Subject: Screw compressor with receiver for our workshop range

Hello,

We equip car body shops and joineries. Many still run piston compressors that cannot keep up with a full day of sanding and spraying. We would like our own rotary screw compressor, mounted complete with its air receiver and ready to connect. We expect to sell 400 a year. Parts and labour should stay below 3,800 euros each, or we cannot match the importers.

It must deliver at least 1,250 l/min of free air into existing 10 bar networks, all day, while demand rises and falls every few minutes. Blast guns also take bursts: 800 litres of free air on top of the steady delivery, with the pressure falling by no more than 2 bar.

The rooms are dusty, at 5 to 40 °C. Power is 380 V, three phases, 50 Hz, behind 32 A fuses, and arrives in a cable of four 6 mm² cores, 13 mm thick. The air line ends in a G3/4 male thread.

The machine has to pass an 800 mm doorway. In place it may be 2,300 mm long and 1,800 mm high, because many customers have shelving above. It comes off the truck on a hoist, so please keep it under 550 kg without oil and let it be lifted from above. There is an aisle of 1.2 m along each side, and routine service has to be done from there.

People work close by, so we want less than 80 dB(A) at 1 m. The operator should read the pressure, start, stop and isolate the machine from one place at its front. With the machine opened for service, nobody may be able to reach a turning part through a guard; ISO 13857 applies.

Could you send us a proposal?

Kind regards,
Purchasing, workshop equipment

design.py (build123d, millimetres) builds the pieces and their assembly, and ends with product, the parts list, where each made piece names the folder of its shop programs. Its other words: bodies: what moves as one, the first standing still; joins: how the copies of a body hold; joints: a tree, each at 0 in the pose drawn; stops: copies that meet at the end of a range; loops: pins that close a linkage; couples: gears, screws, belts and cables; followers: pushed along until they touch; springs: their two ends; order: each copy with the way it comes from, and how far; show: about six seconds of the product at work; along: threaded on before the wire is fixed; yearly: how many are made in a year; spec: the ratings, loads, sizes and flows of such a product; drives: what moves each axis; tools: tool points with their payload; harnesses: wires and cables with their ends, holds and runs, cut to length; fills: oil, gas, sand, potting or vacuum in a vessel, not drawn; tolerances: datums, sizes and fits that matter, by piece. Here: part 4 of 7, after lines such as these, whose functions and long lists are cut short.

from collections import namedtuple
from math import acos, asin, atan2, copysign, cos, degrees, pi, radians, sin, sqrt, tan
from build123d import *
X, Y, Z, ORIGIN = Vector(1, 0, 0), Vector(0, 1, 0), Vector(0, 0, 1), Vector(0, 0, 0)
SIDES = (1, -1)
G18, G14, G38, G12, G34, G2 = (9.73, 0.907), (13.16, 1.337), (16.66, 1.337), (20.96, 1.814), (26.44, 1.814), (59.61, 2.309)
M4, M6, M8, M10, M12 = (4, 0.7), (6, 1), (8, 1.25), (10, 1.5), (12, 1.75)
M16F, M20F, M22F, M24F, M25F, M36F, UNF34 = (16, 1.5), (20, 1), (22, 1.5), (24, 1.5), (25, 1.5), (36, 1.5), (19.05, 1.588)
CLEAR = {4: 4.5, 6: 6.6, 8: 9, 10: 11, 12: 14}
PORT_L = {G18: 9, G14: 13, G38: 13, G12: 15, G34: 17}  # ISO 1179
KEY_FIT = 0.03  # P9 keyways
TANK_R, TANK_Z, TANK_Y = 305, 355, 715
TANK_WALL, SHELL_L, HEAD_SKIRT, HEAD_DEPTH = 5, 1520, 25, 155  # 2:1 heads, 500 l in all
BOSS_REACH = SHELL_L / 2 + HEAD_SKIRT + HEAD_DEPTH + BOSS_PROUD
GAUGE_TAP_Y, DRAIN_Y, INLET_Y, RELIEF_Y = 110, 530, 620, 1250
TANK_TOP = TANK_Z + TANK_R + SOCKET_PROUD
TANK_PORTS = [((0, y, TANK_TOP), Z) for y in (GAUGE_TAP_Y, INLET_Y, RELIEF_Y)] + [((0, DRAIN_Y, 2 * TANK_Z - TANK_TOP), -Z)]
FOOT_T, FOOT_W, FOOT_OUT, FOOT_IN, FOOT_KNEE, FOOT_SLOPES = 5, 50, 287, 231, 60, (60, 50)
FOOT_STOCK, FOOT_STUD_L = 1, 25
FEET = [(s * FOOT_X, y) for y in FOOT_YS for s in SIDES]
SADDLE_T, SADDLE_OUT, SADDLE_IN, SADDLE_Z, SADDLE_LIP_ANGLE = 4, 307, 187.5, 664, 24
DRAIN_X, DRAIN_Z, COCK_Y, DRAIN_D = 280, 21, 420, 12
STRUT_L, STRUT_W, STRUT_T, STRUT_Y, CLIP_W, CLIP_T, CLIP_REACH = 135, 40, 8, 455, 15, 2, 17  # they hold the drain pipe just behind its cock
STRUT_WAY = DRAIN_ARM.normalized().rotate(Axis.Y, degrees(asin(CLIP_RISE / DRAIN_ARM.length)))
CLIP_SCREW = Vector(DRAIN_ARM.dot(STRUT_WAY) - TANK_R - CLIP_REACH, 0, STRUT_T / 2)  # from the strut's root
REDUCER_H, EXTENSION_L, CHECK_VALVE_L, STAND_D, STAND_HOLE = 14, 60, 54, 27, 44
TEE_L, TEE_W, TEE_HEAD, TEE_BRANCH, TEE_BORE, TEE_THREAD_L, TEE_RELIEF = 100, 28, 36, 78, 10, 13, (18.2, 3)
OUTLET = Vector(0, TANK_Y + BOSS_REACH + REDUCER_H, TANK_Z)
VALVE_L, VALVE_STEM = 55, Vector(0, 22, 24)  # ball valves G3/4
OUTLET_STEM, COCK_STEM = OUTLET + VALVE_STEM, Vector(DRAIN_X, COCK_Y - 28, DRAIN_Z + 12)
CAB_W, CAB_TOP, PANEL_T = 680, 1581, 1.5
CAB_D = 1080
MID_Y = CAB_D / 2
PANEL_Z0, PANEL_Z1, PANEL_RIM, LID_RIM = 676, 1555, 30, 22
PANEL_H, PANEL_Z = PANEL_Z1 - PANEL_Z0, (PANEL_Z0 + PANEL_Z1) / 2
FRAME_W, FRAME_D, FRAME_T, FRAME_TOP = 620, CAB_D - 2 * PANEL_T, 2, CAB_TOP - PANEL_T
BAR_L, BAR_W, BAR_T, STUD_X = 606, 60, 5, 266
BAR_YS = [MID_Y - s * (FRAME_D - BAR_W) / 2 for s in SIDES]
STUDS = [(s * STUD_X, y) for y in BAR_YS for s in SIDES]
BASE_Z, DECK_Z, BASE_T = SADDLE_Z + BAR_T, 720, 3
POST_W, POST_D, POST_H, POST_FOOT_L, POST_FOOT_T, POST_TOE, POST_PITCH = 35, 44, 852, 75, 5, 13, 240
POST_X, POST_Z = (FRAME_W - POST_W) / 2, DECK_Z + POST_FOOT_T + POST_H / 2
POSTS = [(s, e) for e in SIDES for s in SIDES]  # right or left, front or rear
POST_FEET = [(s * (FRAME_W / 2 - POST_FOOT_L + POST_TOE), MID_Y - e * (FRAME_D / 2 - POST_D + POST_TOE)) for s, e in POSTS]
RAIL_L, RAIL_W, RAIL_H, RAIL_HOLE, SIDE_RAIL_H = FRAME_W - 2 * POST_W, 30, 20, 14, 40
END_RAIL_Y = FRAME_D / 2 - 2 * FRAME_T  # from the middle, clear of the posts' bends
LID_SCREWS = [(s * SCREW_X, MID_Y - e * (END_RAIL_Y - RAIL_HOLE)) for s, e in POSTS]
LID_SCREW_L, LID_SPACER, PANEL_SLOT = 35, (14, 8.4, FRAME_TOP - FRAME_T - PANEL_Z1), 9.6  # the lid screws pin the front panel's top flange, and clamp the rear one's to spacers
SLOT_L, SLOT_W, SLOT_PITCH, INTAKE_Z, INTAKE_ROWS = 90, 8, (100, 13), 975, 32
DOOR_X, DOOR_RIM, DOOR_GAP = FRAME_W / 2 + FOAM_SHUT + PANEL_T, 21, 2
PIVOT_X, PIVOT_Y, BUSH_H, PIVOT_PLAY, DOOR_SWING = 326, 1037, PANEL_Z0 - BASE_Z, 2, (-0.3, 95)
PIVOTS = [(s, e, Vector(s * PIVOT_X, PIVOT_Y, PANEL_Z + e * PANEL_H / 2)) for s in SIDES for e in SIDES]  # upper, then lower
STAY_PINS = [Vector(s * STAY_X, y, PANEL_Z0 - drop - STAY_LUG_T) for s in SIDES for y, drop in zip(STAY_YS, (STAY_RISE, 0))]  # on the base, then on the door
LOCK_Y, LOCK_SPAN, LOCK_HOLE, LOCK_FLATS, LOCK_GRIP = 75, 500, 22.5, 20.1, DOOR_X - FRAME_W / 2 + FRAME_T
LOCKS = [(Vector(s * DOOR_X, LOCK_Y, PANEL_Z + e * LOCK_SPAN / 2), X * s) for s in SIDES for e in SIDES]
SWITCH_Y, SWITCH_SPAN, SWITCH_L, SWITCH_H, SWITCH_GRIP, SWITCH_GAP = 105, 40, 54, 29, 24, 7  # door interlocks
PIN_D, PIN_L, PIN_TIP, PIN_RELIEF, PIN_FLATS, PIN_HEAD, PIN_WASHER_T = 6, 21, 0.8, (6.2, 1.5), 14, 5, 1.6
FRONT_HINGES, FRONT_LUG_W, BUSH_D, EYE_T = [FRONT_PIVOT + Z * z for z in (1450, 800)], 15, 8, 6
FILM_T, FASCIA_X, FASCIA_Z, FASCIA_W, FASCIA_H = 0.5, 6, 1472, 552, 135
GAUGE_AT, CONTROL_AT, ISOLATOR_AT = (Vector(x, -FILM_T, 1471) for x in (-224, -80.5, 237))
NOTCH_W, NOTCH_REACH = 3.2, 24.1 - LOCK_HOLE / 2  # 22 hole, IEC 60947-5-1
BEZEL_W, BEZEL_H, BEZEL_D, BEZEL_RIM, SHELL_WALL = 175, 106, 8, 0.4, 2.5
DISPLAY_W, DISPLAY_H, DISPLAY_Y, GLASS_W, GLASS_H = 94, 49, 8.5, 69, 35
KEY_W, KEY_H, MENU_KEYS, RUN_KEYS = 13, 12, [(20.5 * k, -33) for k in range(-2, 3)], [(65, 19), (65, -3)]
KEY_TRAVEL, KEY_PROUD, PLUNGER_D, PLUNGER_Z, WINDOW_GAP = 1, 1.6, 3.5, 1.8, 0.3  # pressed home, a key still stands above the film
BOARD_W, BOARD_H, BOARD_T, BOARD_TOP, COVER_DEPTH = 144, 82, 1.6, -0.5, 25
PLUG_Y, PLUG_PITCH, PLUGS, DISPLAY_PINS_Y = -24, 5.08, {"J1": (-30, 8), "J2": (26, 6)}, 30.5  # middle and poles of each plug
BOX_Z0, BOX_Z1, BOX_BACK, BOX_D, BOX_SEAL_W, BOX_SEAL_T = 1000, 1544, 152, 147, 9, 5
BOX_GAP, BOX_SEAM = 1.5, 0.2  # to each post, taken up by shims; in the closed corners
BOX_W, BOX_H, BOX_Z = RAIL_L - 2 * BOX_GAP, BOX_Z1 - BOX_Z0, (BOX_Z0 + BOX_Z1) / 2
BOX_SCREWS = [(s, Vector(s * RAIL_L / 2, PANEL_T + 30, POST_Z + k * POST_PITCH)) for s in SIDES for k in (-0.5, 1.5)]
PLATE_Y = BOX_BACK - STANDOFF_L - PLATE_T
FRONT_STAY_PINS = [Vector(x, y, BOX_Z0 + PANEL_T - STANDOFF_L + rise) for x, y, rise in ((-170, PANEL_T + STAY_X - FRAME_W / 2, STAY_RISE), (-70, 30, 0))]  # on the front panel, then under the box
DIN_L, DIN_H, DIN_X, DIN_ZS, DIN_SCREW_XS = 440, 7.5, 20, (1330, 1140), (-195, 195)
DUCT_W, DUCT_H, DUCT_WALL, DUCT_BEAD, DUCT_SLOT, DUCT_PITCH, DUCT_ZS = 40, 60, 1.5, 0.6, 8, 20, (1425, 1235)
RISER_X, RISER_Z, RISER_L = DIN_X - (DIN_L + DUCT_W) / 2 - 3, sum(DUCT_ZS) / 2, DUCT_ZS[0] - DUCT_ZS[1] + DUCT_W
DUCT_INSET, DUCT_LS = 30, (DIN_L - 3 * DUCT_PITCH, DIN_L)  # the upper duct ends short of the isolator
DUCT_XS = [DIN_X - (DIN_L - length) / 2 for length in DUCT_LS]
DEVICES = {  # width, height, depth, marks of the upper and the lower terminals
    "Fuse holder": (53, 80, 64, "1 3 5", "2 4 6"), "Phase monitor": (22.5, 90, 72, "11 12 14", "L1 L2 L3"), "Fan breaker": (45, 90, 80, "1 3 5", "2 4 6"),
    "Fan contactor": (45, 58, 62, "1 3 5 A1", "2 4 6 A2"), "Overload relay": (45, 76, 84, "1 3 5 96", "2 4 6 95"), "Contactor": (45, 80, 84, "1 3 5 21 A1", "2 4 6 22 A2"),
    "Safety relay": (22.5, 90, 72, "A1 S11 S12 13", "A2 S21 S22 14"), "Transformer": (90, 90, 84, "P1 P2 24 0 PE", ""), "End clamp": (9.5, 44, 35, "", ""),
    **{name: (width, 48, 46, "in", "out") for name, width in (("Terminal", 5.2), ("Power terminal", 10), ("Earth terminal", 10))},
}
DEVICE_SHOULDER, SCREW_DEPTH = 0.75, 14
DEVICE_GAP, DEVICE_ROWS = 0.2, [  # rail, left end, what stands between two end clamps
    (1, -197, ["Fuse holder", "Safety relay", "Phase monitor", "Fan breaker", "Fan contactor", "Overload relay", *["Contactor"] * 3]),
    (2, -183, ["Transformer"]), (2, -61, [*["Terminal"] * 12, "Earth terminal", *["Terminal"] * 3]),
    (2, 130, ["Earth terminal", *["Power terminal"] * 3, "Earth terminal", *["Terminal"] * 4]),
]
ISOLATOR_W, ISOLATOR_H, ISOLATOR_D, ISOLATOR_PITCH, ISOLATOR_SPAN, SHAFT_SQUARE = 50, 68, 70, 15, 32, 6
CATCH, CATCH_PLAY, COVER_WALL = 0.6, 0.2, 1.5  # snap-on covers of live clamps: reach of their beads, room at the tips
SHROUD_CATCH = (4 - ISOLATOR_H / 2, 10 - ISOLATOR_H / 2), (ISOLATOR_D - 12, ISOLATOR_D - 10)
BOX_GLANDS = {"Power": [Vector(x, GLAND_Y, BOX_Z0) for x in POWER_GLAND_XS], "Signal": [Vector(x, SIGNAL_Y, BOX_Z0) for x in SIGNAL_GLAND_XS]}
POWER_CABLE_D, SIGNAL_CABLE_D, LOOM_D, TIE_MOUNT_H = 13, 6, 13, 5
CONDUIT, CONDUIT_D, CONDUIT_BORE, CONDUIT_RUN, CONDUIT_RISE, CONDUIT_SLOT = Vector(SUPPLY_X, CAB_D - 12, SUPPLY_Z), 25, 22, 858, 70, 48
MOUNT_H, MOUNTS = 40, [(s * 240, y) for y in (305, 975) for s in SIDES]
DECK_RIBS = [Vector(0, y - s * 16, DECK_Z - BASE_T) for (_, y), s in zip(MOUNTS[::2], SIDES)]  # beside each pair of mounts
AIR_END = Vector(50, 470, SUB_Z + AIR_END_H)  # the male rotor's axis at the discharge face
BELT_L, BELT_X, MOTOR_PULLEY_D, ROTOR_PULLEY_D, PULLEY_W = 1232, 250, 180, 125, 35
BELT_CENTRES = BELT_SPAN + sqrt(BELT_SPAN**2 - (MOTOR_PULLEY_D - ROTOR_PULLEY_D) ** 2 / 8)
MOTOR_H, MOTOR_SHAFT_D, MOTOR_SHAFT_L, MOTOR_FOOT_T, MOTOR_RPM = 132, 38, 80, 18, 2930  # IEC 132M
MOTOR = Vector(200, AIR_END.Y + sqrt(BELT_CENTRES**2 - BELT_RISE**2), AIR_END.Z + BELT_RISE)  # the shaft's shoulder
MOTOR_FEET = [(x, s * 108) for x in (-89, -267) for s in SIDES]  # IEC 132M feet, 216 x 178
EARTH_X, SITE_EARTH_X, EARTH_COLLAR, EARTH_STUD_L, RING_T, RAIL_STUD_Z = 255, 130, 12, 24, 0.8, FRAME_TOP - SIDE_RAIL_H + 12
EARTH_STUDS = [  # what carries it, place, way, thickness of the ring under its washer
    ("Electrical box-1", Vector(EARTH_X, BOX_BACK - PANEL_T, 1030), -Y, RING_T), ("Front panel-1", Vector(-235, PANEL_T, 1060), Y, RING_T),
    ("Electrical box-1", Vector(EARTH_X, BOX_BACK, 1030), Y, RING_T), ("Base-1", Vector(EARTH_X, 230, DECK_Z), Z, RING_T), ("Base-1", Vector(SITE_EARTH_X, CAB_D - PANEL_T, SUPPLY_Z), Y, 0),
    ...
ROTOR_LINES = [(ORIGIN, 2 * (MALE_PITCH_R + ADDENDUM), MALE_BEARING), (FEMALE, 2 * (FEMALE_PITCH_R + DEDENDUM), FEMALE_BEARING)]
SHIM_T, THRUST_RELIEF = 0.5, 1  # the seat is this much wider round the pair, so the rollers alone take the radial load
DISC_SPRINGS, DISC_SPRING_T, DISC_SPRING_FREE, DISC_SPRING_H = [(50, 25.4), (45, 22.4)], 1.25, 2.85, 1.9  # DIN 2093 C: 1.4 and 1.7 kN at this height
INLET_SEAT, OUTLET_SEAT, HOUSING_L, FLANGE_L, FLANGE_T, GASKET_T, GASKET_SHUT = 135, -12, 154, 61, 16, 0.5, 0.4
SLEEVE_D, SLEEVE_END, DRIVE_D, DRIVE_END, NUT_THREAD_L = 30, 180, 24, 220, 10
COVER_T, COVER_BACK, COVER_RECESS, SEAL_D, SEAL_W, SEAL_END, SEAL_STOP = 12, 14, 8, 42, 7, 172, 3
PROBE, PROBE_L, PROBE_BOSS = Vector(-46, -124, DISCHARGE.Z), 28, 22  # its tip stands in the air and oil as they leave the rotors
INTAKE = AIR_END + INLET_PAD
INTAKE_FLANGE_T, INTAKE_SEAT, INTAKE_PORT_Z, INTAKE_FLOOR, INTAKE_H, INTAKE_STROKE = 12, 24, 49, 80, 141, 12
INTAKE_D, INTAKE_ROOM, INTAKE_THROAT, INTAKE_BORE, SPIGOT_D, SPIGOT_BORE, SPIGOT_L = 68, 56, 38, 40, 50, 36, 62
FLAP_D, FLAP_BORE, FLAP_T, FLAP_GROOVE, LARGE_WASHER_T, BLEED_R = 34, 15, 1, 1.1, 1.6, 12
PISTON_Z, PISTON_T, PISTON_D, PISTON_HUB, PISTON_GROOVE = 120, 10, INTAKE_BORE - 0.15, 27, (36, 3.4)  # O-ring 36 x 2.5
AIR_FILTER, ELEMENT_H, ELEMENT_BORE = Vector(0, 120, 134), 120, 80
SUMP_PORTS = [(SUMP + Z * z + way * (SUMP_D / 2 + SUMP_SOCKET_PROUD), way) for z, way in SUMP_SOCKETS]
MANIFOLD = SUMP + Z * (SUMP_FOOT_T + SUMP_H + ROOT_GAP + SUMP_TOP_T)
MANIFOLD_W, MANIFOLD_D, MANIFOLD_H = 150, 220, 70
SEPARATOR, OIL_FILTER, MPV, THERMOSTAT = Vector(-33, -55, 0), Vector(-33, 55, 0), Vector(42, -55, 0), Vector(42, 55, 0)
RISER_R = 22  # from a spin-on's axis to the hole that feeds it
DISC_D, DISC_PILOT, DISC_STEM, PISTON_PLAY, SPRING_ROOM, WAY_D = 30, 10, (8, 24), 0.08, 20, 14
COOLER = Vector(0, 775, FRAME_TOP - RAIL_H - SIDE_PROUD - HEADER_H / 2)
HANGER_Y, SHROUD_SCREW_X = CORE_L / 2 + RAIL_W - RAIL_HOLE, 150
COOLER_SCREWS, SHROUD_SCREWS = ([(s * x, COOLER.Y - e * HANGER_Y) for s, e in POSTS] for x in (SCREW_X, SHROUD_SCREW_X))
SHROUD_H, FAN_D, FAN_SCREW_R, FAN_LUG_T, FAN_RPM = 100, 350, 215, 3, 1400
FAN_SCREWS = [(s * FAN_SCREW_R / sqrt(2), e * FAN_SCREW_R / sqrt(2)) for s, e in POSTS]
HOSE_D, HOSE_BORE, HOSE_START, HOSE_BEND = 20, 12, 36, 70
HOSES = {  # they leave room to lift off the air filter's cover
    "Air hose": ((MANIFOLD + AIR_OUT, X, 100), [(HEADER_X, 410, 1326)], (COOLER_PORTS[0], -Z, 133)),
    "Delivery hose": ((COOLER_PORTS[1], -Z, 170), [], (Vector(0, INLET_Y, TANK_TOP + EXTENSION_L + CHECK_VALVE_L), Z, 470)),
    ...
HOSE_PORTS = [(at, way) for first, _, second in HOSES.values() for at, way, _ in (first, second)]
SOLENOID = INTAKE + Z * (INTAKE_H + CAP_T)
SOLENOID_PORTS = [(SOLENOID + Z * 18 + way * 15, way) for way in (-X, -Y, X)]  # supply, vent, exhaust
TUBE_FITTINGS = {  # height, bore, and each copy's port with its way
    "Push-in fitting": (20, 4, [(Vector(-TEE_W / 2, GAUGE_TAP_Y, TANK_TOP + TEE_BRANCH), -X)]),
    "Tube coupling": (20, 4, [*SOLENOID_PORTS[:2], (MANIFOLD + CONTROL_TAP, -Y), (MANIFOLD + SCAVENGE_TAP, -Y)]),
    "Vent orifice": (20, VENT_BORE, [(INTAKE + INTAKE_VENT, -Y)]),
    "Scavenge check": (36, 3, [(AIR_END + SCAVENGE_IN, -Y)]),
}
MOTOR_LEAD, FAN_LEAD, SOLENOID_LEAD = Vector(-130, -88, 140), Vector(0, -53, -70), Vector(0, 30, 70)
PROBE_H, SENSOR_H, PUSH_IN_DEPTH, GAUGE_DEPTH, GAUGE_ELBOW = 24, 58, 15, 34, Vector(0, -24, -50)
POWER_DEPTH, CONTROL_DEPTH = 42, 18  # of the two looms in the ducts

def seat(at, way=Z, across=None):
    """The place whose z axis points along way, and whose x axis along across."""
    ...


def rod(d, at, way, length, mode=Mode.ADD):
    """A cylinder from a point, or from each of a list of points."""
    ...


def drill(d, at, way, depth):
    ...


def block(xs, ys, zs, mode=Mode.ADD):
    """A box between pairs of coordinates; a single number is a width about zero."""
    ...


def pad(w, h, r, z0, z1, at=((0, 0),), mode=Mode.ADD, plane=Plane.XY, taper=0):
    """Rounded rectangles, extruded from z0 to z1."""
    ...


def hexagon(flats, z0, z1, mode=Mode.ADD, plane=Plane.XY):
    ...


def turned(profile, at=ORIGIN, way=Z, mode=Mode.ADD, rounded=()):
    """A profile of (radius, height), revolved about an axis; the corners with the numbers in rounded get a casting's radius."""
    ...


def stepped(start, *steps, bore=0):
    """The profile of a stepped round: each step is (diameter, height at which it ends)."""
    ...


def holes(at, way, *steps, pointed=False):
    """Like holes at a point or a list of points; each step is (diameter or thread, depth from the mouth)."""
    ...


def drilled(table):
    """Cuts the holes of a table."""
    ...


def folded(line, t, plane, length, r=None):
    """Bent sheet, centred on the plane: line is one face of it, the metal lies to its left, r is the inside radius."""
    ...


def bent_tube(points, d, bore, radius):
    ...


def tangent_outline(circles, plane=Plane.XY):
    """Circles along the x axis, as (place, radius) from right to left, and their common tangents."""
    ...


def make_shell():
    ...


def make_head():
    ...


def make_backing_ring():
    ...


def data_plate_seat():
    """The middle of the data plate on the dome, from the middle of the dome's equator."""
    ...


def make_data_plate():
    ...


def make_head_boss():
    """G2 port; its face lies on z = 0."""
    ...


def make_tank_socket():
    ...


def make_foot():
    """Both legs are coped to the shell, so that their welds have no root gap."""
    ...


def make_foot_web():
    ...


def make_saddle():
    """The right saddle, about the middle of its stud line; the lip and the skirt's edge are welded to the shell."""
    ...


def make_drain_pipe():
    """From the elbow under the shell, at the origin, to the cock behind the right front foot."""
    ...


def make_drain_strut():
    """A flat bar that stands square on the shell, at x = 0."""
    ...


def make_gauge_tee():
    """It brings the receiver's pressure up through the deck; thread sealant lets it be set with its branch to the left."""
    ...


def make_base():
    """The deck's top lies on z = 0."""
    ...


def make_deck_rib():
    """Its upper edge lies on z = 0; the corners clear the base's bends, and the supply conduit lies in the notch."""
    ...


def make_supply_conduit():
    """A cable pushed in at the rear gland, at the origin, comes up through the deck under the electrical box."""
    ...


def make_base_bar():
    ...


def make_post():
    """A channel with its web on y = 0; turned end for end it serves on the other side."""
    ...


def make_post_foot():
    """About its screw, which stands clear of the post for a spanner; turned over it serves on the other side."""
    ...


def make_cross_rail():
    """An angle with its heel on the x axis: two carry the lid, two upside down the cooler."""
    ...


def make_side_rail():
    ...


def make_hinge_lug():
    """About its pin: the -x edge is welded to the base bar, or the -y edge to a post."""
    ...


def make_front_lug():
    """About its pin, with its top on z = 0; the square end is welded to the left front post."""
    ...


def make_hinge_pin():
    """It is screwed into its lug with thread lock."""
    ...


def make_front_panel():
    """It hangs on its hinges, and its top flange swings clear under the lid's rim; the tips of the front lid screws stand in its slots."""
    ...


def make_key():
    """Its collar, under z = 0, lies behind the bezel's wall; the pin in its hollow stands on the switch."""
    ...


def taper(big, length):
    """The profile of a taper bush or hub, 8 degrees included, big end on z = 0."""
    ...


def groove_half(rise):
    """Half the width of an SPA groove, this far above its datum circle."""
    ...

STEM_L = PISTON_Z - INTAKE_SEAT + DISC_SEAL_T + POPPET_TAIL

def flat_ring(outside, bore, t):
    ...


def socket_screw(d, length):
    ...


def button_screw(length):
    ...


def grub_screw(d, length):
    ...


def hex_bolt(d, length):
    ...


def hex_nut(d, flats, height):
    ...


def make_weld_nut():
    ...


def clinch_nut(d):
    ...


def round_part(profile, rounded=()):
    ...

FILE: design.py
def make_lip_seal():
    lip, rim = SLEEVE_D / 2, SEAL_D / 2
    return round_part([(lip, 0.5), (lip + 1.8, 0.5), (lip + 1.8, SEAL_W - 2), (rim - 1.5, SEAL_W - 2), (rim - 1.5, 0), (rim, 0), (rim, SEAL_W), (lip + 1, SEAL_W), (lip, 2)])


def make_protection_ring():
    """A steel cup that turns with the sleeve; its rubber lip lies on z = 0."""
    bore, rim, width = SLEEVE_D / 2, 23.5, 4.5
    return round_part([(bore, 0.8), (bore + 2, 0.8), (bore + 2, 2.2), (rim - 2.5, 0), (rim - 1.5, 0), (bore + 2, 3.2),
                       (bore + 2, width - 0.6), (rim - 0.6, width - 0.6), (rim - 0.6, 1), (rim, 1), (rim, width), (bore, width)])


# Bought: fittings and valves; a port's face lies on z = 0

def fitting(thread, depth, flats, height, steps=(), bores=()):
    """A male thread and a hexagon, then round steps; bores are steps from the thread's tip."""
    with BuildPart() as part:
        turned(stepped(-depth, (thread[0], height), *steps))
        hexagon(flats, 0, height)
        if bores:
            turned(stepped(-depth, *bores), mode=Mode.SUBTRACT)
    return part.part


def make_head_plug():
    with BuildPart() as plug:
        turned(stepped(-20, (G2[0], 0), (74, 7)))
        fillet(plug.edges().filter_by(GeomType.CIRCLE).sort_by(Axis.Z)[-1], 3)
        hexagon(48, 7, 22)
        turned([(23, 22), (29, 18.5), (29, 22)], mode=Mode.SUBTRACT)
        turned([(0, 20.5), (16.5, 20.5), (18.5, 22), (0, 22)], mode=Mode.SUBTRACT)
        drill(46, ORIGIN, -Z, 20)
    return plug.part


def make_outlet_reducer():
    with BuildPart() as reducer:
        turned(stepped(-20, (G2[0], 0), (74, 4)))
        hexagon(55, 4, REDUCER_H)
        drill(G34[0], (0, 0, -20), Z, 20 + REDUCER_H)
    return reducer.part


def valve_body(profile, bores, way, stem, ball, flats):
    """A ball valve's body along way, with the room for its ball under the top of the stem."""
    centre, end = Vector(0, stem.Y, 0), profile[-1][1]
    with BuildPart() as body:
        turned(profile, way=way)
        hexagon(flats, end - 11, end, plane=Plane(seat(ORIGIN, way)))
        rod(ball * 0.65, centre, Z, stem.Z)
        turned(bores, way=way, mode=Mode.SUBTRACT)
        with Locations(centre):
            Sphere(ball / 2 + 0.05, mode=Mode.SUBTRACT)
        drill(ball / 3 + 0.1, centre, Z, stem.Z)
    return body.part


def valve_lever(ball, bore, stem, length, width):
    """Ball, stem and lever, shut; the top of the valve's neck lies on z = 0."""
    with BuildPart() as lever:
        with Locations((0, 0, -stem)):
            Sphere(ball / 2, rotation=(0, 0, 90))
        rod(ball / 3, (0, 0, -stem), Z, stem + 4)
        drill(bore, (-ball, 0, -stem), X, 2 * ball)
        folded([(-width / 2, 0.5), (0.3 * length, 0.5), (0.6 * length, 0.15 * length), (length, 0.15 * length)], 2.5, Plane.XZ, width)
    return lever.part


def make_ball_valve():
    return valve_body(stepped(-14, (G34[0], 0), (31, 6), (38, 40), (31, VALVE_L)), stepped(-14, (18, 40), (G34[0], VALVE_L)), Y, VALVE_STEM, 30, 32)


def make_drain_cock():
    return valve_body(stepped(0, (19, 14), (21, 36), (17, 48)), stepped(0, (DRAIN_D, 12), (8, 48)), -Y, COCK_STEM - (DRAIN_X, COCK_Y, DRAIN_Z), 15, 19)


def make_drain_elbow():
    drop = TANK_PORTS[-1][0][2] - DRAIN_Z
    with BuildPart() as elbow:
        turned(stepped(-drop - 9, (19, 0), (G12[0], 12)))
        hexagon(27, -4, 0)
        turned(stepped(0, (15, 18), (19, 32)), (0, 0, -drop), X)
        drill(10, (0, 0, -drop - 5), Z, drop + 17)
        turned(stepped(0, (9, 20), (DRAIN_D, 32)), (0, 0, -drop), X, Mode.SUBTRACT)
    return elbow.part


def make_drain_clip():
    """Its screw stands on the origin."""
    centre = Vector(CLIP_REACH, -CLIP_W / 2, DRAIN_D / 2 + CLIP_T)
    with BuildPart() as clip:
        block((-CLIP_W / 2, CLIP_REACH), CLIP_W, (0, CLIP_T))
        rod(DRAIN_D + 2 * CLIP_T, centre, Y, CLIP_W)
        drill(DRAIN_D, centre, Y, CLIP_W)
        drill(CLEAR[6], ORIGIN, Z, CLIP_T)
    return clip.part


def tube_fitting(height, bore, union_nut):
    """G1/8 to tube 6."""
    with BuildPart() as body:
        add(fitting(G18, 6, 13, height - 11, [(11.5, height)]))
        if union_nut:
            hexagon(12, height - 9, height)
        turned(stepped(-6, (bore, height - PUSH_IN_DEPTH), (6, height)), mode=Mode.SUBTRACT)
    return body.part


def make_safety_valve():
    with BuildPart() as valve:
        add(fitting(G12, 13, 24, 12, [(21, 52), (15, 60), (6, 64), (16, 69)], [(10, 10)]))
        for s in SIDES:
            drill(7, (s * 6, 0, 22), X * s, 6)
    return valve.part


def in_line_fitting(length, flats, grip):
    """G1/2 male below and female above."""
    with BuildPart() as body:
        turned(stepped(-13, (G12[0], 0), (STAND_D, length)))
        hexagon(flats, length - grip, length)
        turned(stepped(-13, (WAY_D, length - PORT_L[G12]), (G12[0], length)), mode=Mode.SUBTRACT)
    return body.part


def make_temperature_probe():
    with BuildPart() as probe:
        add(fitting(G14, 12, 17, 8, [(12, PROBE_H)]))
        rod(6, ORIGIN, -Z, PROBE_L)
    return probe.part


def make_solenoid_valve():
    """Control air enters at -x. On load it goes down to the piston; at rest it blows off through the vent at -y, and the piston's air leaves at +x."""
    with BuildPart() as valve:
        turned(stepped(-8, (G18[0], 0), (15, 8)))
        block(30, 30, (8, 30))
        pad(22, 30, 3, 30, 60)
        block(21, (15, 40), (32, 59))  # its plug
        rod(13, SOLENOID_LEAD, -Z, 12)
        rod(13, (0, 0, 60), Z, 6)
        drill(3, (0, 0, -8), Z, 20)
        for at, way in SOLENOID_PORTS:
            drill(G18[0], at - SOLENOID, -way, 8)
    return valve.part


def make_silencer():
    with BuildPart() as silencer:
        add(fitting(G18, 6, 13, 4))
        turned([(0, 4), (5.5, 4), (4, 21), (0, 21)])
        drill(5, (0, 0, -6), Z, 24)
    return silencer.part


def make_hose_end():
    """Swivel nut, insert and ferrule, as they stand on an adaptor in a port."""
    with BuildPart() as end:
        hexagon(27, 11, 28)
        turned(stepped(28, (17, 33), (25, 62)))
        turned(stepped(11, (G12[0], 23), (HOSE_BORE, HOSE_START), (HOSE_D, 62)), mode=Mode.SUBTRACT)
    return end.part


def hose(name):
    """Origin at its first port."""
    (a, way_a, out_a), corners, (b, way_b, out_b) = HOSES[name]
    with BuildPart() as part:
        bent_tube([Vector(p) - a for p in (a + way_a * HOSE_START, a + way_a * out_a, *corners, b + way_b * out_b, b + way_b * HOSE_START)], HOSE_D, HOSE_BORE, HOSE_BEND)
    return part.part


def spin_on(thread, height):
    with BuildPart() as can:
        turned(stepped(2, (96, 9), (93, height)))
        fillet(can.edges().filter_by(GeomType.CIRCLE).sort_by(Axis.Z)[-1], 10)
        turned(stepped(0, (72, 2), bore=62))  # its gasket
        drill(88, (0, 0, 16), Z, height - 24)
        drill(thread[0], ORIGIN, Z, 16)
        drill(7, [p.position for p in PolarLocations(RISER_R, 6)], Z, 16)
    return can.part


def make_intake_elbow():
    with BuildPart() as elbow:
        bent_tube([(0, 40, INTAKE_PORT_Z), (0, AIR_FILTER.Y, INTAKE_PORT_Z), AIR_FILTER], SPIGOT_D + 10, SPIGOT_D, 45)
    return elbow.part


def make_hose_clamp():
    with BuildPart() as clamp:
        turned(stepped(-5, (SPIGOT_D + 12, 5), bore=SPIGOT_D + 10))
        rod(9, (SPIGOT_D / 2 + 10, -11, 0), Y, 24)
    return clamp.part


def make_air_filter_base():
    with BuildPart() as base:
        turned(stepped(-22, (SPIGOT_D, 0), (150, 5), bore=SPIGOT_D - 6))
        turned(stepped(5, (ELEMENT_BORE - 0.4, 13), bore=ELEMENT_BORE - 5))
        block(SPIGOT_D, 8, (0, 5))
        rod(M6[0], ORIGIN, Z, ELEMENT_H + 20)
    return base.part


def make_air_filter_cover():
    with BuildPart() as cover:
        rod(150, ORIGIN, Z, ELEMENT_H + 3)
        fillet(cover.edges().filter_by(GeomType.CIRCLE).sort_by(Axis.Z)[-1], 5)
        rod(50, (0, 0, 50), Y, 105)  # the snorkel faces the cabinet's intake
        drill(145, ORIGIN, Z, ELEMENT_H)
        drill(45, (0, 0, 50), Y, 105)
        drill(CLEAR[6], ORIGIN, Z, ELEMENT_H + 3)
    return cover.part


# Bought: motor, belts, mounts and fan

def make_motor_case():
    """IEC 132M on feet; its flange covers the shaft's opening in the belt guard. Origin at the shaft's shoulder."""
    with BuildPart() as case:
        turned([(0, -2), (45, -2), (45, 3.5), (55, 3.5), (55, 0), (80, 0), (80, -12), (98, -24), (108, -36), (108, -330), (95, -352), (0, -352)], way=X)
        with BuildSketch(Plane.YZ.offset(-45)):
            with PolarLocations(116, 36, 5):
                Rectangle(22, 4)
        extrude(amount=-275)
        turned(stepped(-319, (239, -316), bore=230), way=X)  # it keeps fingers out of the cowl's outlet
        turned([(126.5, -315), (129, -315), (129, -395), (122, -412), (105, -422), (0, -422), (0, -420), (104, -420), (120, -410.5), (126.5, -395)], way=X)  # fan cowl
        with BuildSketch(Plane.YZ.offset(-420)):
            for y in range(-90, 91, 12):
                with Locations((y, 0)):
                    Rectangle(7, 2 * round(sqrt(100**2 - (abs(y) + 4) ** 2)))
        extrude(amount=-2, mode=Mode.SUBTRACT)
        for s in SIDES:
            block((-290, -66), (s * 70, s * 131), (-MOTOR_H, MOTOR_FOOT_T - MOTOR_H))
            block((-290, -66), (s * 70, s * 88), (-MOTOR_H, -60))
        pad(120, 120, 10, 90, 185, [(-130, 0)])
        pad(126, 126, 12, 170, 176, [(-130, 0)])
        rod(30, MOTOR_LEAD, Y, 30)  # gland
        rod(22, (-240, 0, 100), Z, 38)
        turned(stepped(-5, (44, 5), bore=24), (-240, 0, 156), Y)  # lifting eye
        drill(12, [(x, y, -MOTOR_H) for x, y in MOTOR_FEET], Z, MOTOR_FOOT_T)
        drill(30, [(x, y, MOTOR_FOOT_T - MOTOR_H) for x, y in MOTOR_FEET], Z, 55)
        turned(stepped(-352, (40.1, -241), (121, -99), (40.1, 0)), way=X, mode=Mode.SUBTRACT)
    return case.part


def make_motor_shaft():
    with BuildPart() as shaft:
        turned(stepped(-380, (40, -240), (120, -100), (40, 0), (MOTOR_SHAFT_D, MOTOR_SHAFT_L)), way=X)
        rod(190, X * -358, -X, 3)
        with BuildSketch(Plane.YZ.offset(-360)):  # the blades of its fan
            with PolarLocations(56, 7):
                Rectangle(76, 3)
        extrude(amount=-36)
        with BuildSketch(Plane.XY.offset(MOTOR_SHAFT_D / 2 - 5)):
            with Locations((MOTOR_SHAFT_L / 2, 0)):
                SlotOverall(70, 10 - KEY_FIT)
        extrude(amount=6, mode=Mode.SUBTRACT)
    return shaft.part


def taper_bush(bush, bore, key):
    big, length, circle, (screw, _) = bush
    with BuildPart() as part:
        turned(taper(big, length))
        drill(bore - 0.02, ORIGIN, -Z, length)  # as drawn shut
        block(key, (0, bore / 2 + 3.3), (0, -length), Mode.SUBTRACT)
        block(2, (0, -circle), (0, -length), Mode.SUBTRACT)
        drill(screw + 0.4, [(s * circle / 2, 0, 0) for s in SIDES], -Z, 2 * screw)
        drill(screw, (0, circle / 2, 0), -Z, length)
    return part.part


def make_belt():
    r, top, root = MOTOR_PULLEY_D / 2, 2.4, -6.6
    with BuildPart() as belt:
        with BuildSketch(Plane.XZ):
            Polygon(*[(r + rise, s * groove_half(rise)) for rise, s in ((root, -1), (top, -1), (top, 1), (root, 1))], align=None)
        sweep(path=tangent_outline([(0, r), (-BELT_CENTRES, ROTOR_PULLEY_D / 2)]).face().outer_wire())
    return belt.part


def make_mount():
    with BuildPart() as mount:
        turned([(0, -20), (5, -20), (5, 0), (25, 0), (25, 3), (23, 8), (23, MOUNT_H - 8), (25, MOUNT_H - 3), (25, MOUNT_H), (0, MOUNT_H)])
        drill(M10[0], (0, 0, MOUNT_H), -Z, 11)
    return mount.part

def make_fan_motor():
    """Stator, terminal box, four arms and the wire guard."""
    floor, basket = -52, FAN_D / 2 + 17
    with BuildPart() as motor:
        turned(stepped(floor - 4, (110, -28), (40, 30)))
        pad(70, 70, 8, floor - 35, floor)
        rod(18, FAN_LEAD, Y, 20)  # gland
        for angle in (45, 135):
            folded([(-FAN_SCREW_R - 12, -FAN_LUG_T), (-basket, -FAN_LUG_T), (-basket, floor), (basket, floor), (basket, -FAN_LUG_T), (FAN_SCREW_R + 12, -FAN_LUG_T)],
                   FAN_LUG_T, Plane.XZ.rotated((0, 0, angle)), 18)
        for r, z in [(r, floor + 2) for r in range(54, 186, 8)] + [(basket - 4, z) for z in range(-44, 0, 8)]:
            turned(stepped(z, (2 * r + 4.4, z + 2.2), bore=2 * r))
        drill(CLEAR[6], [(x, y, 0) for x, y in FAN_SCREWS], -Z, FAN_LUG_T)
    return motor.part


def make_fan_impeller():
    with BuildPart() as blade:
        for r, chord, pitch in ((38, 56, 42), (110, 100, 29), (FAN_D / 2, 130, 21)):
            with BuildSketch(Plane.YZ.offset(r)):
                with Locations((0, 6)):
                    Rectangle(chord, 2.5, rotation=-pitch)
        loft()
        rod(FAN_D - 0.5, (0, 0, -40), Z, 90, Mode.INTERSECT)
    with BuildPart() as impeller:
        turned([(20.05, -26), (51, -26), (51, 34), (44, 42), (0, 42), (0, 30.1), (20.05, 30.1)])
        with PolarLocations(0, 5):
            add(blade.part)
    return impeller.part


# Bought: locks, instruments and switchgear; z points out of the face that carries them

def make_lock_housing():
    with BuildPart() as housing:
        turned(stepped(-20, (M22F[0], 0), bore=14))
        block(LOCK_FLATS - 0.1, LOCK_FLATS - 0.1, (-20, 0), Mode.INTERSECT)
        turned([(7, 0), (14, 0), (14, 1.5), (12, 3.5), (7, 3.5)])
    return housing.part


def make_lock_insert():
    with BuildPart() as insert:
        rod(13.9, (0, 0, -5), -Z, LOCK_GRIP - 5)
        block(7, 7, (-5, 2.5))
        block(8, 8, (-LOCK_GRIP - 2.8, -LOCK_GRIP))
        drill(M6[0], (0, 0, -LOCK_GRIP - 3), Z, 14)
    return insert.part


def make_lock_cam():
    with BuildPart() as cam:
        pad(50, 19, 6, -LOCK_GRIP - 3, -LOCK_GRIP, [(-15, 0)])
        block(8.05, 8.05, (-LOCK_GRIP - 3, -LOCK_GRIP), Mode.SUBTRACT)
    return cam.part


def make_door_switch():
    with BuildPart() as switch:
        pad(26, SWITCH_L, 3, 0, SWITCH_H)
        drilled({"screws": holes([(0, e * SWITCH_SPAN / 2, SWITCH_H) for e in SIDES], -Z, (8, SWITCH_H - SWITCH_GRIP), (CLEAR[4], SWITCH_H))})
    return switch.part


def flat_block(w, h, r, t):
    with BuildPart() as part:
        pad(w, h, r, 0, t)
    return part.part


def make_gauge_case():
    with BuildPart() as case:
        turned([(2, -GAUGE_DEPTH - 7), (G18[0] / 2, -GAUGE_DEPTH - 7), (G18[0] / 2, -GAUGE_DEPTH), (8, -GAUGE_DEPTH), (8, -28), (31.5, -28), (31.5, 0), (35.5, 0), (35.5, 1.5), (34, 4), (31.5, 5.5), (29, 5.5), (29, -3), (0, -3), (0, -30), (2, -30)])
        drill(M4[0], [(0, s * 20, -28) for s in SIDES], Z, 11)
        drill(2.1, (0, 0, -3), -Z, 6)
    return case.part


def make_gauge_elbow():
    with BuildPart() as elbow:
        hexagon(14, -GAUGE_DEPTH, -GAUGE_DEPTH - 9)
        rod(13, -Z * GAUGE_DEPTH, -Z, 7 - GAUGE_DEPTH - GAUGE_ELBOW.Z)
        rod(11.5, GAUGE_ELBOW, Y, -GAUGE_ELBOW.Y)
        turned(stepped(0, (G18[0], 8), (4, 3 - GAUGE_DEPTH - GAUGE_ELBOW.Z)), -Z * GAUGE_DEPTH, -Z, Mode.SUBTRACT)
        turned(stepped(0, (6, PUSH_IN_DEPTH), (3, -GAUGE_ELBOW.Y)), GAUGE_ELBOW, Y, Mode.SUBTRACT)
    return elbow.part


def make_gauge_dial():
    with BuildPart() as dial:
        turned(stepped(-3, (58, -1), bore=3))
        with BuildSketch(Plane.XY.offset(-1)):
            for count, length, width in ((33, 3, 0.5), (9, 6, 0.9)):
                with PolarLocations(26.5 - length / 2, count, -45, 270, endpoint=True):
                    Rectangle(length, width)
        extrude(amount=-0.4, mode=Mode.SUBTRACT)
    return dial.part


def make_gauge_pointer():
    with BuildPart() as pointer:
        turned(stepped(-8.9, (2, 0), (5, 1.2)))
        with BuildSketch():
            Polygon((-14, -1.2), (24, -0.3), (24, 0.3), (-14, 1.2), align=None, rotation=225)
        extrude(amount=0.6)
    return pointer.part


def make_gauge_clamp():
    with BuildPart() as clamp:
        back = -FILM_T - PANEL_T
        folded([(-37, back), (-37, -30), (37, -30), (37, back)], 2, Plane.YZ, 26)
        drill(17, (0, 0, -30), Z, 2)
        drill(CLEAR[4], [(0, s * 20, -30) for s in SIDES], Z, 2)
    return clamp.part


def make_isolator_plate():
    with BuildPart() as plate:
        pad(66, 66, 4, 0, 9)
        fillet(plate.edges().group_by(Axis.Z)[-1], 1.5)
        rod(M22F[0], ORIGIN, -Z, 14)
        block(NOTCH_W - 0.2, (0, NOTCH_REACH - 0.2), (0.2 - FILM_T - PANEL_T, 0))
        drill(15.1, (0, 0, -14), Z, 23)
    return plate.part


def make_isolator_knob():
    with BuildPart() as knob:
        turned([(0, -13), (7.5, -13), (7.5, 9.1), (30, 9.1), (30, 17), (27, 21), (0, 21)])
        block(SHAFT_SQUARE + 0.3, SHAFT_SQUARE + 0.3, (-13, 2), Mode.SUBTRACT)
        turned([(0, -13), (6.5, -13), (3, -9), (0, -9)], mode=Mode.SUBTRACT)  # it leads the shaft in
        with BuildSketch(Plane.XZ) as grip:
            Polygon((-29, 12), (34, 12), (34, 38), (-10, 38), (-29, 26), align=None)
            fillet(grip.vertices().group_by(Axis.Y)[-1], 6)
        extrude(amount=6.5, both=True)
        drill(8, (20, -7, 29), Y, 14)  # for a padlock
    return knob.part


def make_isolator_switch():
    """It stands on the mounting plate, so that no mains wire goes to the front panel."""
    with BuildPart() as switch:
        pad(ISOLATOR_W, ISOLATOR_H, 3, 0, ISOLATOR_D)
        drill(12.1, Z * ISOLATOR_D, -Z, 20)
        drilled({"screws": holes([(0, s * ISOLATOR_SPAN / 2, ISOLATOR_D) for s in SIDES], -Z, (8, ISOLATOR_D - SWITCH_GRIP), (CLEAR[4], ISOLATOR_D))})
        for s in SIDES:
            drill(7, [(ISOLATOR_PITCH * k, s * ISOLATOR_H / 2, POWER_DEPTH) for k in (-1, 0, 1)], Y * -s, 12)
            block((s * (ISOLATOR_W / 2 - CATCH - CATCH_PLAY), s * ISOLATOR_W / 2), *SHROUD_CATCH, Mode.SUBTRACT)
    return switch.part


def make_isolator_shroud():
    """It hangs in front of the incoming clamps, which stay live with the isolator off; its sides clasp the switch, and their beads catch in its notches."""
    edge, inside, front = -ISOLATOR_H / 2, ISOLATOR_W / 2 + CATCH_PLAY / 2, ISOLATOR_D + COVER_WALL
    outside = inside + COVER_WALL
    with BuildPart() as shroud:
        block(2 * outside, (edge - 18, edge + 10), (ISOLATOR_D, front))
        for s in SIDES:
            block((s * inside, s * outside), (edge - 18, edge), (20, front))
            block((s * inside, s * outside), (edge - 18, edge + 10), (ISOLATOR_D - 14, front))
            block((s * (ISOLATOR_W / 2 - CATCH), s * outside), *SHROUD_CATCH)
    return shroud.part


def make_isolator_shaft():
    """The handle lets go of it only at OFF; its catch is left undrawn"""
    with BuildPart() as shaft:
        rod(12, Z * (ISOLATOR_D - 19.9), Z, 25)
        block(SHAFT_SQUARE, SHAFT_SQUARE, (ISOLATOR_D, PLATE_Y))
    return shaft.part


def make_display_frame():
    with BuildPart() as frame:
        pad(DISPLAY_W, DISPLAY_H, 1, BOARD_TOP + 3.5, BEZEL_D)
        pad(50.8, 2.5, 0.3, BOARD_TOP, BOARD_TOP + 3.5, [(0, DISPLAY_PINS_Y - DISPLAY_Y)])  # its row of 20 pins
        rod(4, [(x, 3 - DISPLAY_H / 2, BOARD_TOP) for x in (0, 44)], Z, 3.5)
        pad(GLASS_W, GLASS_H, 0.5, BEZEL_D - 2.5, BEZEL_D, mode=Mode.SUBTRACT)
    return frame.part


def make_key_switch():
    with BuildPart() as switch:
        block(6, 6, (0, 3.5))
        drill(PLUNGER_D + 0.1, Z * (PLUNGER_Z - KEY_TRAVEL), Z, 3.5)
    return switch.part


def make_box_seal():
    """Foam tape inside the front panel; the box's rim squeezes it by a third."""
    with BuildPart() as seal:
        for inset, mode in ((-BOX_GAP, Mode.ADD), (BOX_SEAL_W - BOX_GAP, Mode.SUBTRACT)):
            block(BOX_W - 2 * inset, BOX_H - 2 * inset, (0, BOX_SEAL_T), mode)
    return seal.part


def make_din_rail():
    """EN 60715, 35 x 7.5."""
    with BuildPart() as rail:
        folded([(-17.5, DIN_H - 1), (-13.5, DIN_H - 1), (-13.5, 0), (13.5, 0), (13.5, DIN_H - 1), (17.5, DIN_H - 1)], 1, Plane.YZ, DIN_L, 0.8)
        drill(CLEAR[4], [(x, 0, 0) for x in DIN_SCREW_XS], Z, 1)
    return rail.part


def pole_places(width, marks):
    return {mark: (k + 0.5) * width / len(marks.split()) - width / 2 for k, mark in enumerate(marks.split())}


def rail_device(w, h, depth, *rows):
    """A housing that clips on the DIN rail, with its rows of screw terminals above and below."""
    shoulder = DEVICE_SHOULDER * depth
    with BuildPart() as device:
        block(w, h, (4.5, shoulder))
        block(w, 0.5 * h, (shoulder, depth))
        block(w, 34, (0, DIN_H), Mode.SUBTRACT)
        block(w, 35, (DIN_H - 1, DIN_H), Mode.SUBTRACT)
        for s in SIDES:  # pockets for a snap-on cover
            block(0.6 * w, (s * (h / 4 - CATCH - CATCH_PLAY), s * h / 4), (shoulder + 2, shoulder + 4), Mode.SUBTRACT)
        for s, marks in zip(SIDES, filter(None, rows)):
            xs = pole_places(w, marks).values()
            mouth = min(6, 0.65 * w / len(xs))
            drill(mouth, [(x, s * h / 2, shoulder - SCREW_DEPTH) for x in xs], Y * -s, 10)
            drill(mouth, [(x, s * (h / 2 - 6), shoulder) for x in xs], -Z, 5)
    return device.part


def make_supply_cover():
    """It lies over the screws of the three power terminals, which stay live with the isolator off; its beads catch in the middle one's pockets."""
    width, height, depth, *_ = DEVICES["Power terminal"]
    shoulder, length, inside = DEVICE_SHOULDER * depth, 3 * width + 2 * DEVICE_GAP, height / 2 + CATCH_PLAY
    with BuildPart() as cover:
        block(length, height, (shoulder, shoulder + COVER_WALL))
        block(length, inside + 2 * COVER_WALL, (shoulder, depth + COVER_WALL))
        block(4 * width, inside, (shoulder, depth), Mode.SUBTRACT)
        for s in SIDES:
            block(0.6 * width, (s * (height / 4 - CATCH), s * (height / 4 + COVER_WALL)), (shoulder + 2, shoulder + 4))
    return cover.part


def wiring_duct(length, *branches):
    """Slotted trunking along x; its fingers are broken out where other ducts branch off toward -y."""
    with BuildPart() as duct:
        block(length, DUCT_W, (0, DUCT_H))
        block(length, DUCT_W + 2 * DUCT_BEAD, (DUCT_H - 2, DUCT_H))
        block(length, DUCT_W - 2 * DUCT_WALL, (DUCT_WALL, DUCT_H), Mode.SUBTRACT)
        with GridLocations(DUCT_PITCH, 0, int(length / DUCT_PITCH), 1):
            block(DUCT_SLOT, 2 * DUCT_W, (8, DUCT_H), Mode.SUBTRACT)
        for x in branches:
            block((x - DUCT_W / 2, x + DUCT_W / 2), (-DUCT_W, 0), (DUCT_WALL, DUCT_H), Mode.SUBTRACT)
        drill(CLEAR[4], [X * s * (length / 2 - DUCT_INSET) for s in SIDES], Z, DUCT_WALL)
    return duct.part


def duct_cover(length):
    with BuildPart() as cover:
        block(length, DUCT_W + 2 * (DUCT_BEAD + DUCT_WALL), (DUCT_H - 4, DUCT_H + DUCT_WALL))
        block(length, DUCT_W + 2 * DUCT_BEAD, (DUCT_H - 2, DUCT_H), Mode.SUBTRACT)
        block(length, DUCT_W, (0, DUCT_H), Mode.SUBTRACT)
    return cover.part


def make_tie_mount():
    with BuildPart() as mount:
        pad(25, 25, 3, 0, 2)
        block(7, 10, (2, TIE_MOUNT_H))
        block(7, 5.5, (2, TIE_MOUNT_H - 1.2), Mode.SUBTRACT)
    return mount.part


def grommet(hole, d):
    """For a hole in the deck, round a pipe of this diameter."""
    r, bore = hole / 2, d / 2
    return round_part([(bore, 2.5), (r + 3, 2.5), (r + 3, 0), (r, 0), (r, -BASE_T), (r + 1.5, -BASE_T), (r, -BASE_T - 2.5), (bore, -BASE_T - 2.5)])


# Places that the assembly and the product share

PULLEY_FACES = [Vector(BELT_X + PULLEY_W / 2, p.Y, p.Z) for p in (MOTOR, AIR_END)]
ROLLER_SEATS = [[AIR_END + at + X * x for x in (INLET_SEAT, OUTLET_SEAT - bearing[2])] for at, _, bearing in ROTOR_LINES]
THRUST_SEATS = [[AIR_END + at + X * (OUTLET_SEAT - k * bearing[2] - SHIM_T) for k in (2, 3)] for at, _, bearing in ROTOR_LINES]
SPRING_SEATS = [seat(AIR_END + at - X * (FLANGE_L + GASKET_SHUT + COVER_RECESS - DISC_SPRING_H), -X) for at, *_ in ROTOR_LINES]
MANIFOLD_TOP, MPV_AT, THERMOSTAT_AT = MANIFOLD + Z * MANIFOLD_H, MANIFOLD + MPV, MANIFOLD + THERMOSTAT
SWITCH_SCREWS = [(s, Vector(s * BOX_W / 2, SWITCH_Y, PANEL_Z + e * SWITCH_SPAN / 2)) for s in SIDES for e in SIDES]
EARTH_SEATS = [seat(p + way * (EARTH_COLLAR + ring), way) for _, p, way, ring in EARTH_STUDS]


def rail_layout():
    """Piece, copy, rail and place of each device, from left to right."""
    layout = []
    for rail, x, names in DEVICE_ROWS:
        for name in ("End clamp", *names, "End clamp"):
            width, number = DEVICES[name][0], 1 + sum(row[0] == name for row in layout)
            layout.append((name, f"{name}-{number}", rail, Vector(x + width / 2, PLATE_Y, DIN_ZS[rail - 1])))
            x += width + DEVICE_GAP
    return layout


if __name__ == "__main__":
    def at(piece, places):
        """Copies of a piece at these places or points."""
        return [(p if isinstance(p, Location) else Pos(p)) * piece for p in places]

    def on_rails(device):
        return at(rail_device(*DEVICES[device]), [seat(p, -Y) for name, _, _, p in rail_layout() if name == device])

    def tube_fittings(name):
        height, bore, ports = TUBE_FITTINGS[name]
        return at(tube_fitting(height, bore, name != "Push-in fitting"), [seat(p, way) for p, way in ports])

    heads = [seat((0, TANK_Y - e * SHELL_L / 2, TANK_Z), Y * -e) for e in SIDES]
    bosses = [seat((0, TANK_Y - e * BOSS_REACH, TANK_Z), Y * -e) for e in SIDES]
    feet = [seat((x, y, 0), Z, X * x) for x, y in FEET]
    doors = [seat((s * DOOR_X, MID_Y, PANEL_Z), Z * s, X * s) for s in SIDES]
    lugs = [(s, e, p + Z * (e * (BUSH_H + BAR_T / 2) + PIVOT_PLAY * (e > 0))) for s, e, p in PIVOTS]
    locks = [seat(p, way) for p, way in LOCKS]
    gauge, control, isolator = (seat(p, -Y) for p in (GAUGE_AT, CONTROL_AT, ISOLATOR_AT))
    keys = [control * Pos(x, y, BEZEL_D - SHELL_WALL) for x, y in RUN_KEYS + MENU_KEYS]
    key_switches = [control * Pos(x, y, BOARD_TOP) for x, y in RUN_KEYS + MENU_KEYS]
    motor_hub, rotor_hub = (seat(p, X) for p in PULLEY_FACES)
    hose_ports, sump_ports = ([seat(p, way) for p, way in ports] for ports in (HOSE_PORTS, SUMP_PORTS))
    signal_glands = [seat(p, -Z) for p in BOX_GLANDS["Signal"]]
    ducts, riser = [seat((x, PLATE_Y, z), -Y) for x, z in zip(DUCT_XS, DUCT_ZS)], seat((RISER_X, PLATE_Y, RISER_Z), -Y, Z)
    air_filter, mat, stem = INTAKE + AIR_FILTER, Pos(0, CAB_D, INTAKE_Z), INTAKE + Z * (PISTON_Z - STEM_L)
    strut = seat(Vector(0, STRUT_Y, TANK_Z) + STRUT_WAY * TANK_R, STRUT_WAY.cross(Y), STRUT_WAY)
    pins = [seat(p + Z * e * BAR_T / 2, Z * e) for _, e, p in lugs] + [seat(p - Z * BAR_T, -Z) for p in FRONT_HINGES]
    stay_pins = [seat(p, -Z) for p in STAY_PINS + FRONT_STAY_PINS]
    key, nut6, washer10, screw6, screw4, bolt10 = make_key(), clinch_nut(6), flat_ring(20, 10.5, 2), button_screw(12), socket_screw(4, 10), hex_bolt(10, 30)
    weld_nut, bolt6, large_washer, plug34 = make_weld_nut(), hex_bolt(6, 12), flat_ring(18, 6.4, LARGE_WASHER_T), fitting(G34, 14, 32, 10)
    ball_valve, ball_lever, check_valve = make_ball_valve(), valve_lever(30, 18, VALVE_STEM.Z, 95, 18), in_line_fitting(CHECK_VALVE_L, 30, 30)

    assembly = Compound(children=[
        Pos(0, TANK_Y, TANK_Z) * make_shell(),  # Shell-1
        *at(make_head(), heads),  # Head
        *at(make_backing_ring(), heads),  # Backing ring
        *at(make_head_boss(), bosses),  # Head boss
        heads[0] * Pos(0, 0, HEAD_SKIRT) * data_plate_seat() * make_data_plate(),  # Data plate-1
        *at(make_tank_socket(), [seat(p, way) for p, way in TANK_PORTS]),  # Tank socket
        *at(make_foot(), feet),  # Foot
        *at(make_foot_web(), feet),  # Foot web
        *at(make_saddle(), [seat((s * STUD_X, MID_Y, SADDLE_Z), Z, X * s) for s in SIDES]),  # Saddle
        *at(grub_screw(M12[0], FOOT_STUD_L), [(x, y, FOOT_STUD_L) for x, y in FEET]),  # Foot stud
        *at(flat_ring(24, 13, 2.5), [(x, y, FOOT_T) for x, y in FEET]),  # Foot washer
        *at(hex_nut(12, 18, 10.8), [(x, y, FOOT_T + 2.5) for x, y in FEET]),  # Foot nut
        bosses[0] * make_head_plug(),  # Head plug-1
        bosses[1] * make_outlet_reducer(),  # Outlet reducer-1
        Pos(OUTLET) * ball_valve,  # Outlet valve-1
        Pos(OUTLET_STEM) * ball_lever,  # Outlet lever-1
        Pos(TANK_PORTS[-1][0]) * make_drain_elbow(),  # Drain elbow-1
        Pos(0, DRAIN_Y, DRAIN_Z) * make_drain_pipe(),  # Drain pipe-1
        strut * make_drain_strut(),  # Drain strut-1
        strut * Pos(CLIP_SCREW) * make_drain_clip(),  # Drain clip-1
        strut * Pos(CLIP_SCREW + Z * CLIP_T) * hex_bolt(6, 10),  # Drain clip screw-1
        Pos(DRAIN_X, COCK_Y, DRAIN_Z) * make_drain_cock(),  # Drain cock-1
        seat(COCK_STEM, Z, -X) * valve_lever(15, 8, COCK_STEM.Z - DRAIN_Z, 30, 9),  # Drain lever-1
        Pos(0, RELIEF_Y, TANK_TOP) * make_safety_valve(),  # Receiver safety valve-1
        Pos(0, INLET_Y, TANK_TOP) * in_line_fitting(EXTENSION_L, 30, 6),  # Inlet extension-1
        Pos(0, INLET_Y, TANK_TOP + EXTENSION_L) * check_valve,  # Check valve-1
        Pos(0, GAUGE_TAP_Y, TANK_TOP) * make_gauge_tee(),  # Gauge tee-1
        Pos(0, GAUGE_TAP_Y, TANK_TOP + TEE_L) * fitting(G14, 11, 22, 9, [(21, 45), (12, SENSOR_H)], [(3, 0)]),  # Pressure sensor-1

        Pos(0, MID_Y, DECK_Z) * make_base(),  # Base-1
        *at(make_base_bar(), [(0, y, SADDLE_Z) for y in BAR_YS]),  # Base bar
        *at(make_deck_rib(), DECK_RIBS),  # Deck rib
        Pos(CONDUIT) * make_supply_conduit(),  # Supply conduit-1
        *at(round_part(stepped(-28, (10, 0))), [(x, y, BASE_Z) for x, y in STUDS]),  # Base stud
        *at(washer10, [(x, y, SADDLE_Z - SADDLE_T - 2) for x, y in STUDS]),  # Base washer
        *at(hex_nut(10, 16, 11.4), [seat((x, y, SADDLE_Z - SADDLE_T - 2), -Z) for x, y in STUDS]),  # Base nut
        *at(weld_nut, [seat((x, y, DECK_Z - BASE_T), -Z) for x, y in POST_FEET + MOUNTS]),  # Deck weld nut
        *at(make_post(), [seat((s * POST_X, MID_Y - e * FRAME_D / 2, POST_Z), Z * s * e, X * s) for s, e in POSTS]),  # Post
        *at(make_post_foot(), [seat((x, y, DECK_Z + POST_FOOT_T / 2), Z * s * e, X * s) for (x, y), (s, e) in zip(POST_FEET, POSTS)]),  # Post foot
        *at(washer10, [(x, y, DECK_Z + POST_FOOT_T) for x, y in POST_FEET]),  # Post washer
        *at(hex_bolt(10, 20), [(x, y, DECK_Z + POST_FOOT_T + 2) for x, y in POST_FEET]),  # Post screw
        *at(make_side_rail(), [(s * POST_X, MID_Y, FRAME_TOP) for s in SIDES]),  # Side rail
        *at(make_cross_rail(), [seat((0, MID_Y - e * END_RAIL_Y, FRAME_TOP), Z, X * e) for e in SIDES]
            + [seat((0, COOLER.Y - e * (HANGER_Y + RAIL_HOLE), FRAME_TOP - RAIL_H), -Z, X * -e) for e in SIDES]),  # Cross rail
        *at(flat_ring(*LID_SPACER), [(x, y, PANEL_Z1) for x, y in LID_SCREWS[2:]]),  # Lid spacer
        *at(nut6, [(x, y, FRAME_TOP - RAIL_H + FRAME_T) for x, y in COOLER_SCREWS] + [seat((x, y, FRAME_TOP - FRAME_T), -Z) for x, y in LID_SCREWS[:2]]),  # Rail nut
        *at(nut6, [seat(p + X * s * FRAME_T, X * s) for s, p in BOX_SCREWS]),  # Post nut
        *at(make_hinge_lug(), [seat(p, Z * s, -Y if e > 0 else X * s) for s, e, p in lugs]),  # Hinge lug
        *at(make_front_lug(), FRONT_HINGES),  # Front lug
        *at(flat_ring(16, 8.4, PIN_WASHER_T), pins),  # Hinge washer
        *at(make_hinge_pin(), [pin * Pos(0, 0, PIN_WASHER_T) for pin in pins]),  # Hinge pin
        *at(round_part(stepped(0, (14, EARTH_COLLAR), (M6[0], EARTH_STUD_L))), [seat(p, way) for _, p, way, _ in EARTH_STUDS]),  # Earth stud
        *at(flat_ring(12, 6.4, 1.6), EARTH_SEATS),  # Earth washer
        *at(hex_nut(6, 10, 5.2), [place * Pos(0, 0, 1.6) for place in EARTH_SEATS]),  # Earth nut
        seat((0, PANEL_T, BOX_Z), Y) * make_box_seal(),  # Box seal-1
        Pos(0, 0, PANEL_Z) * make_front_panel(),  # Front panel-1
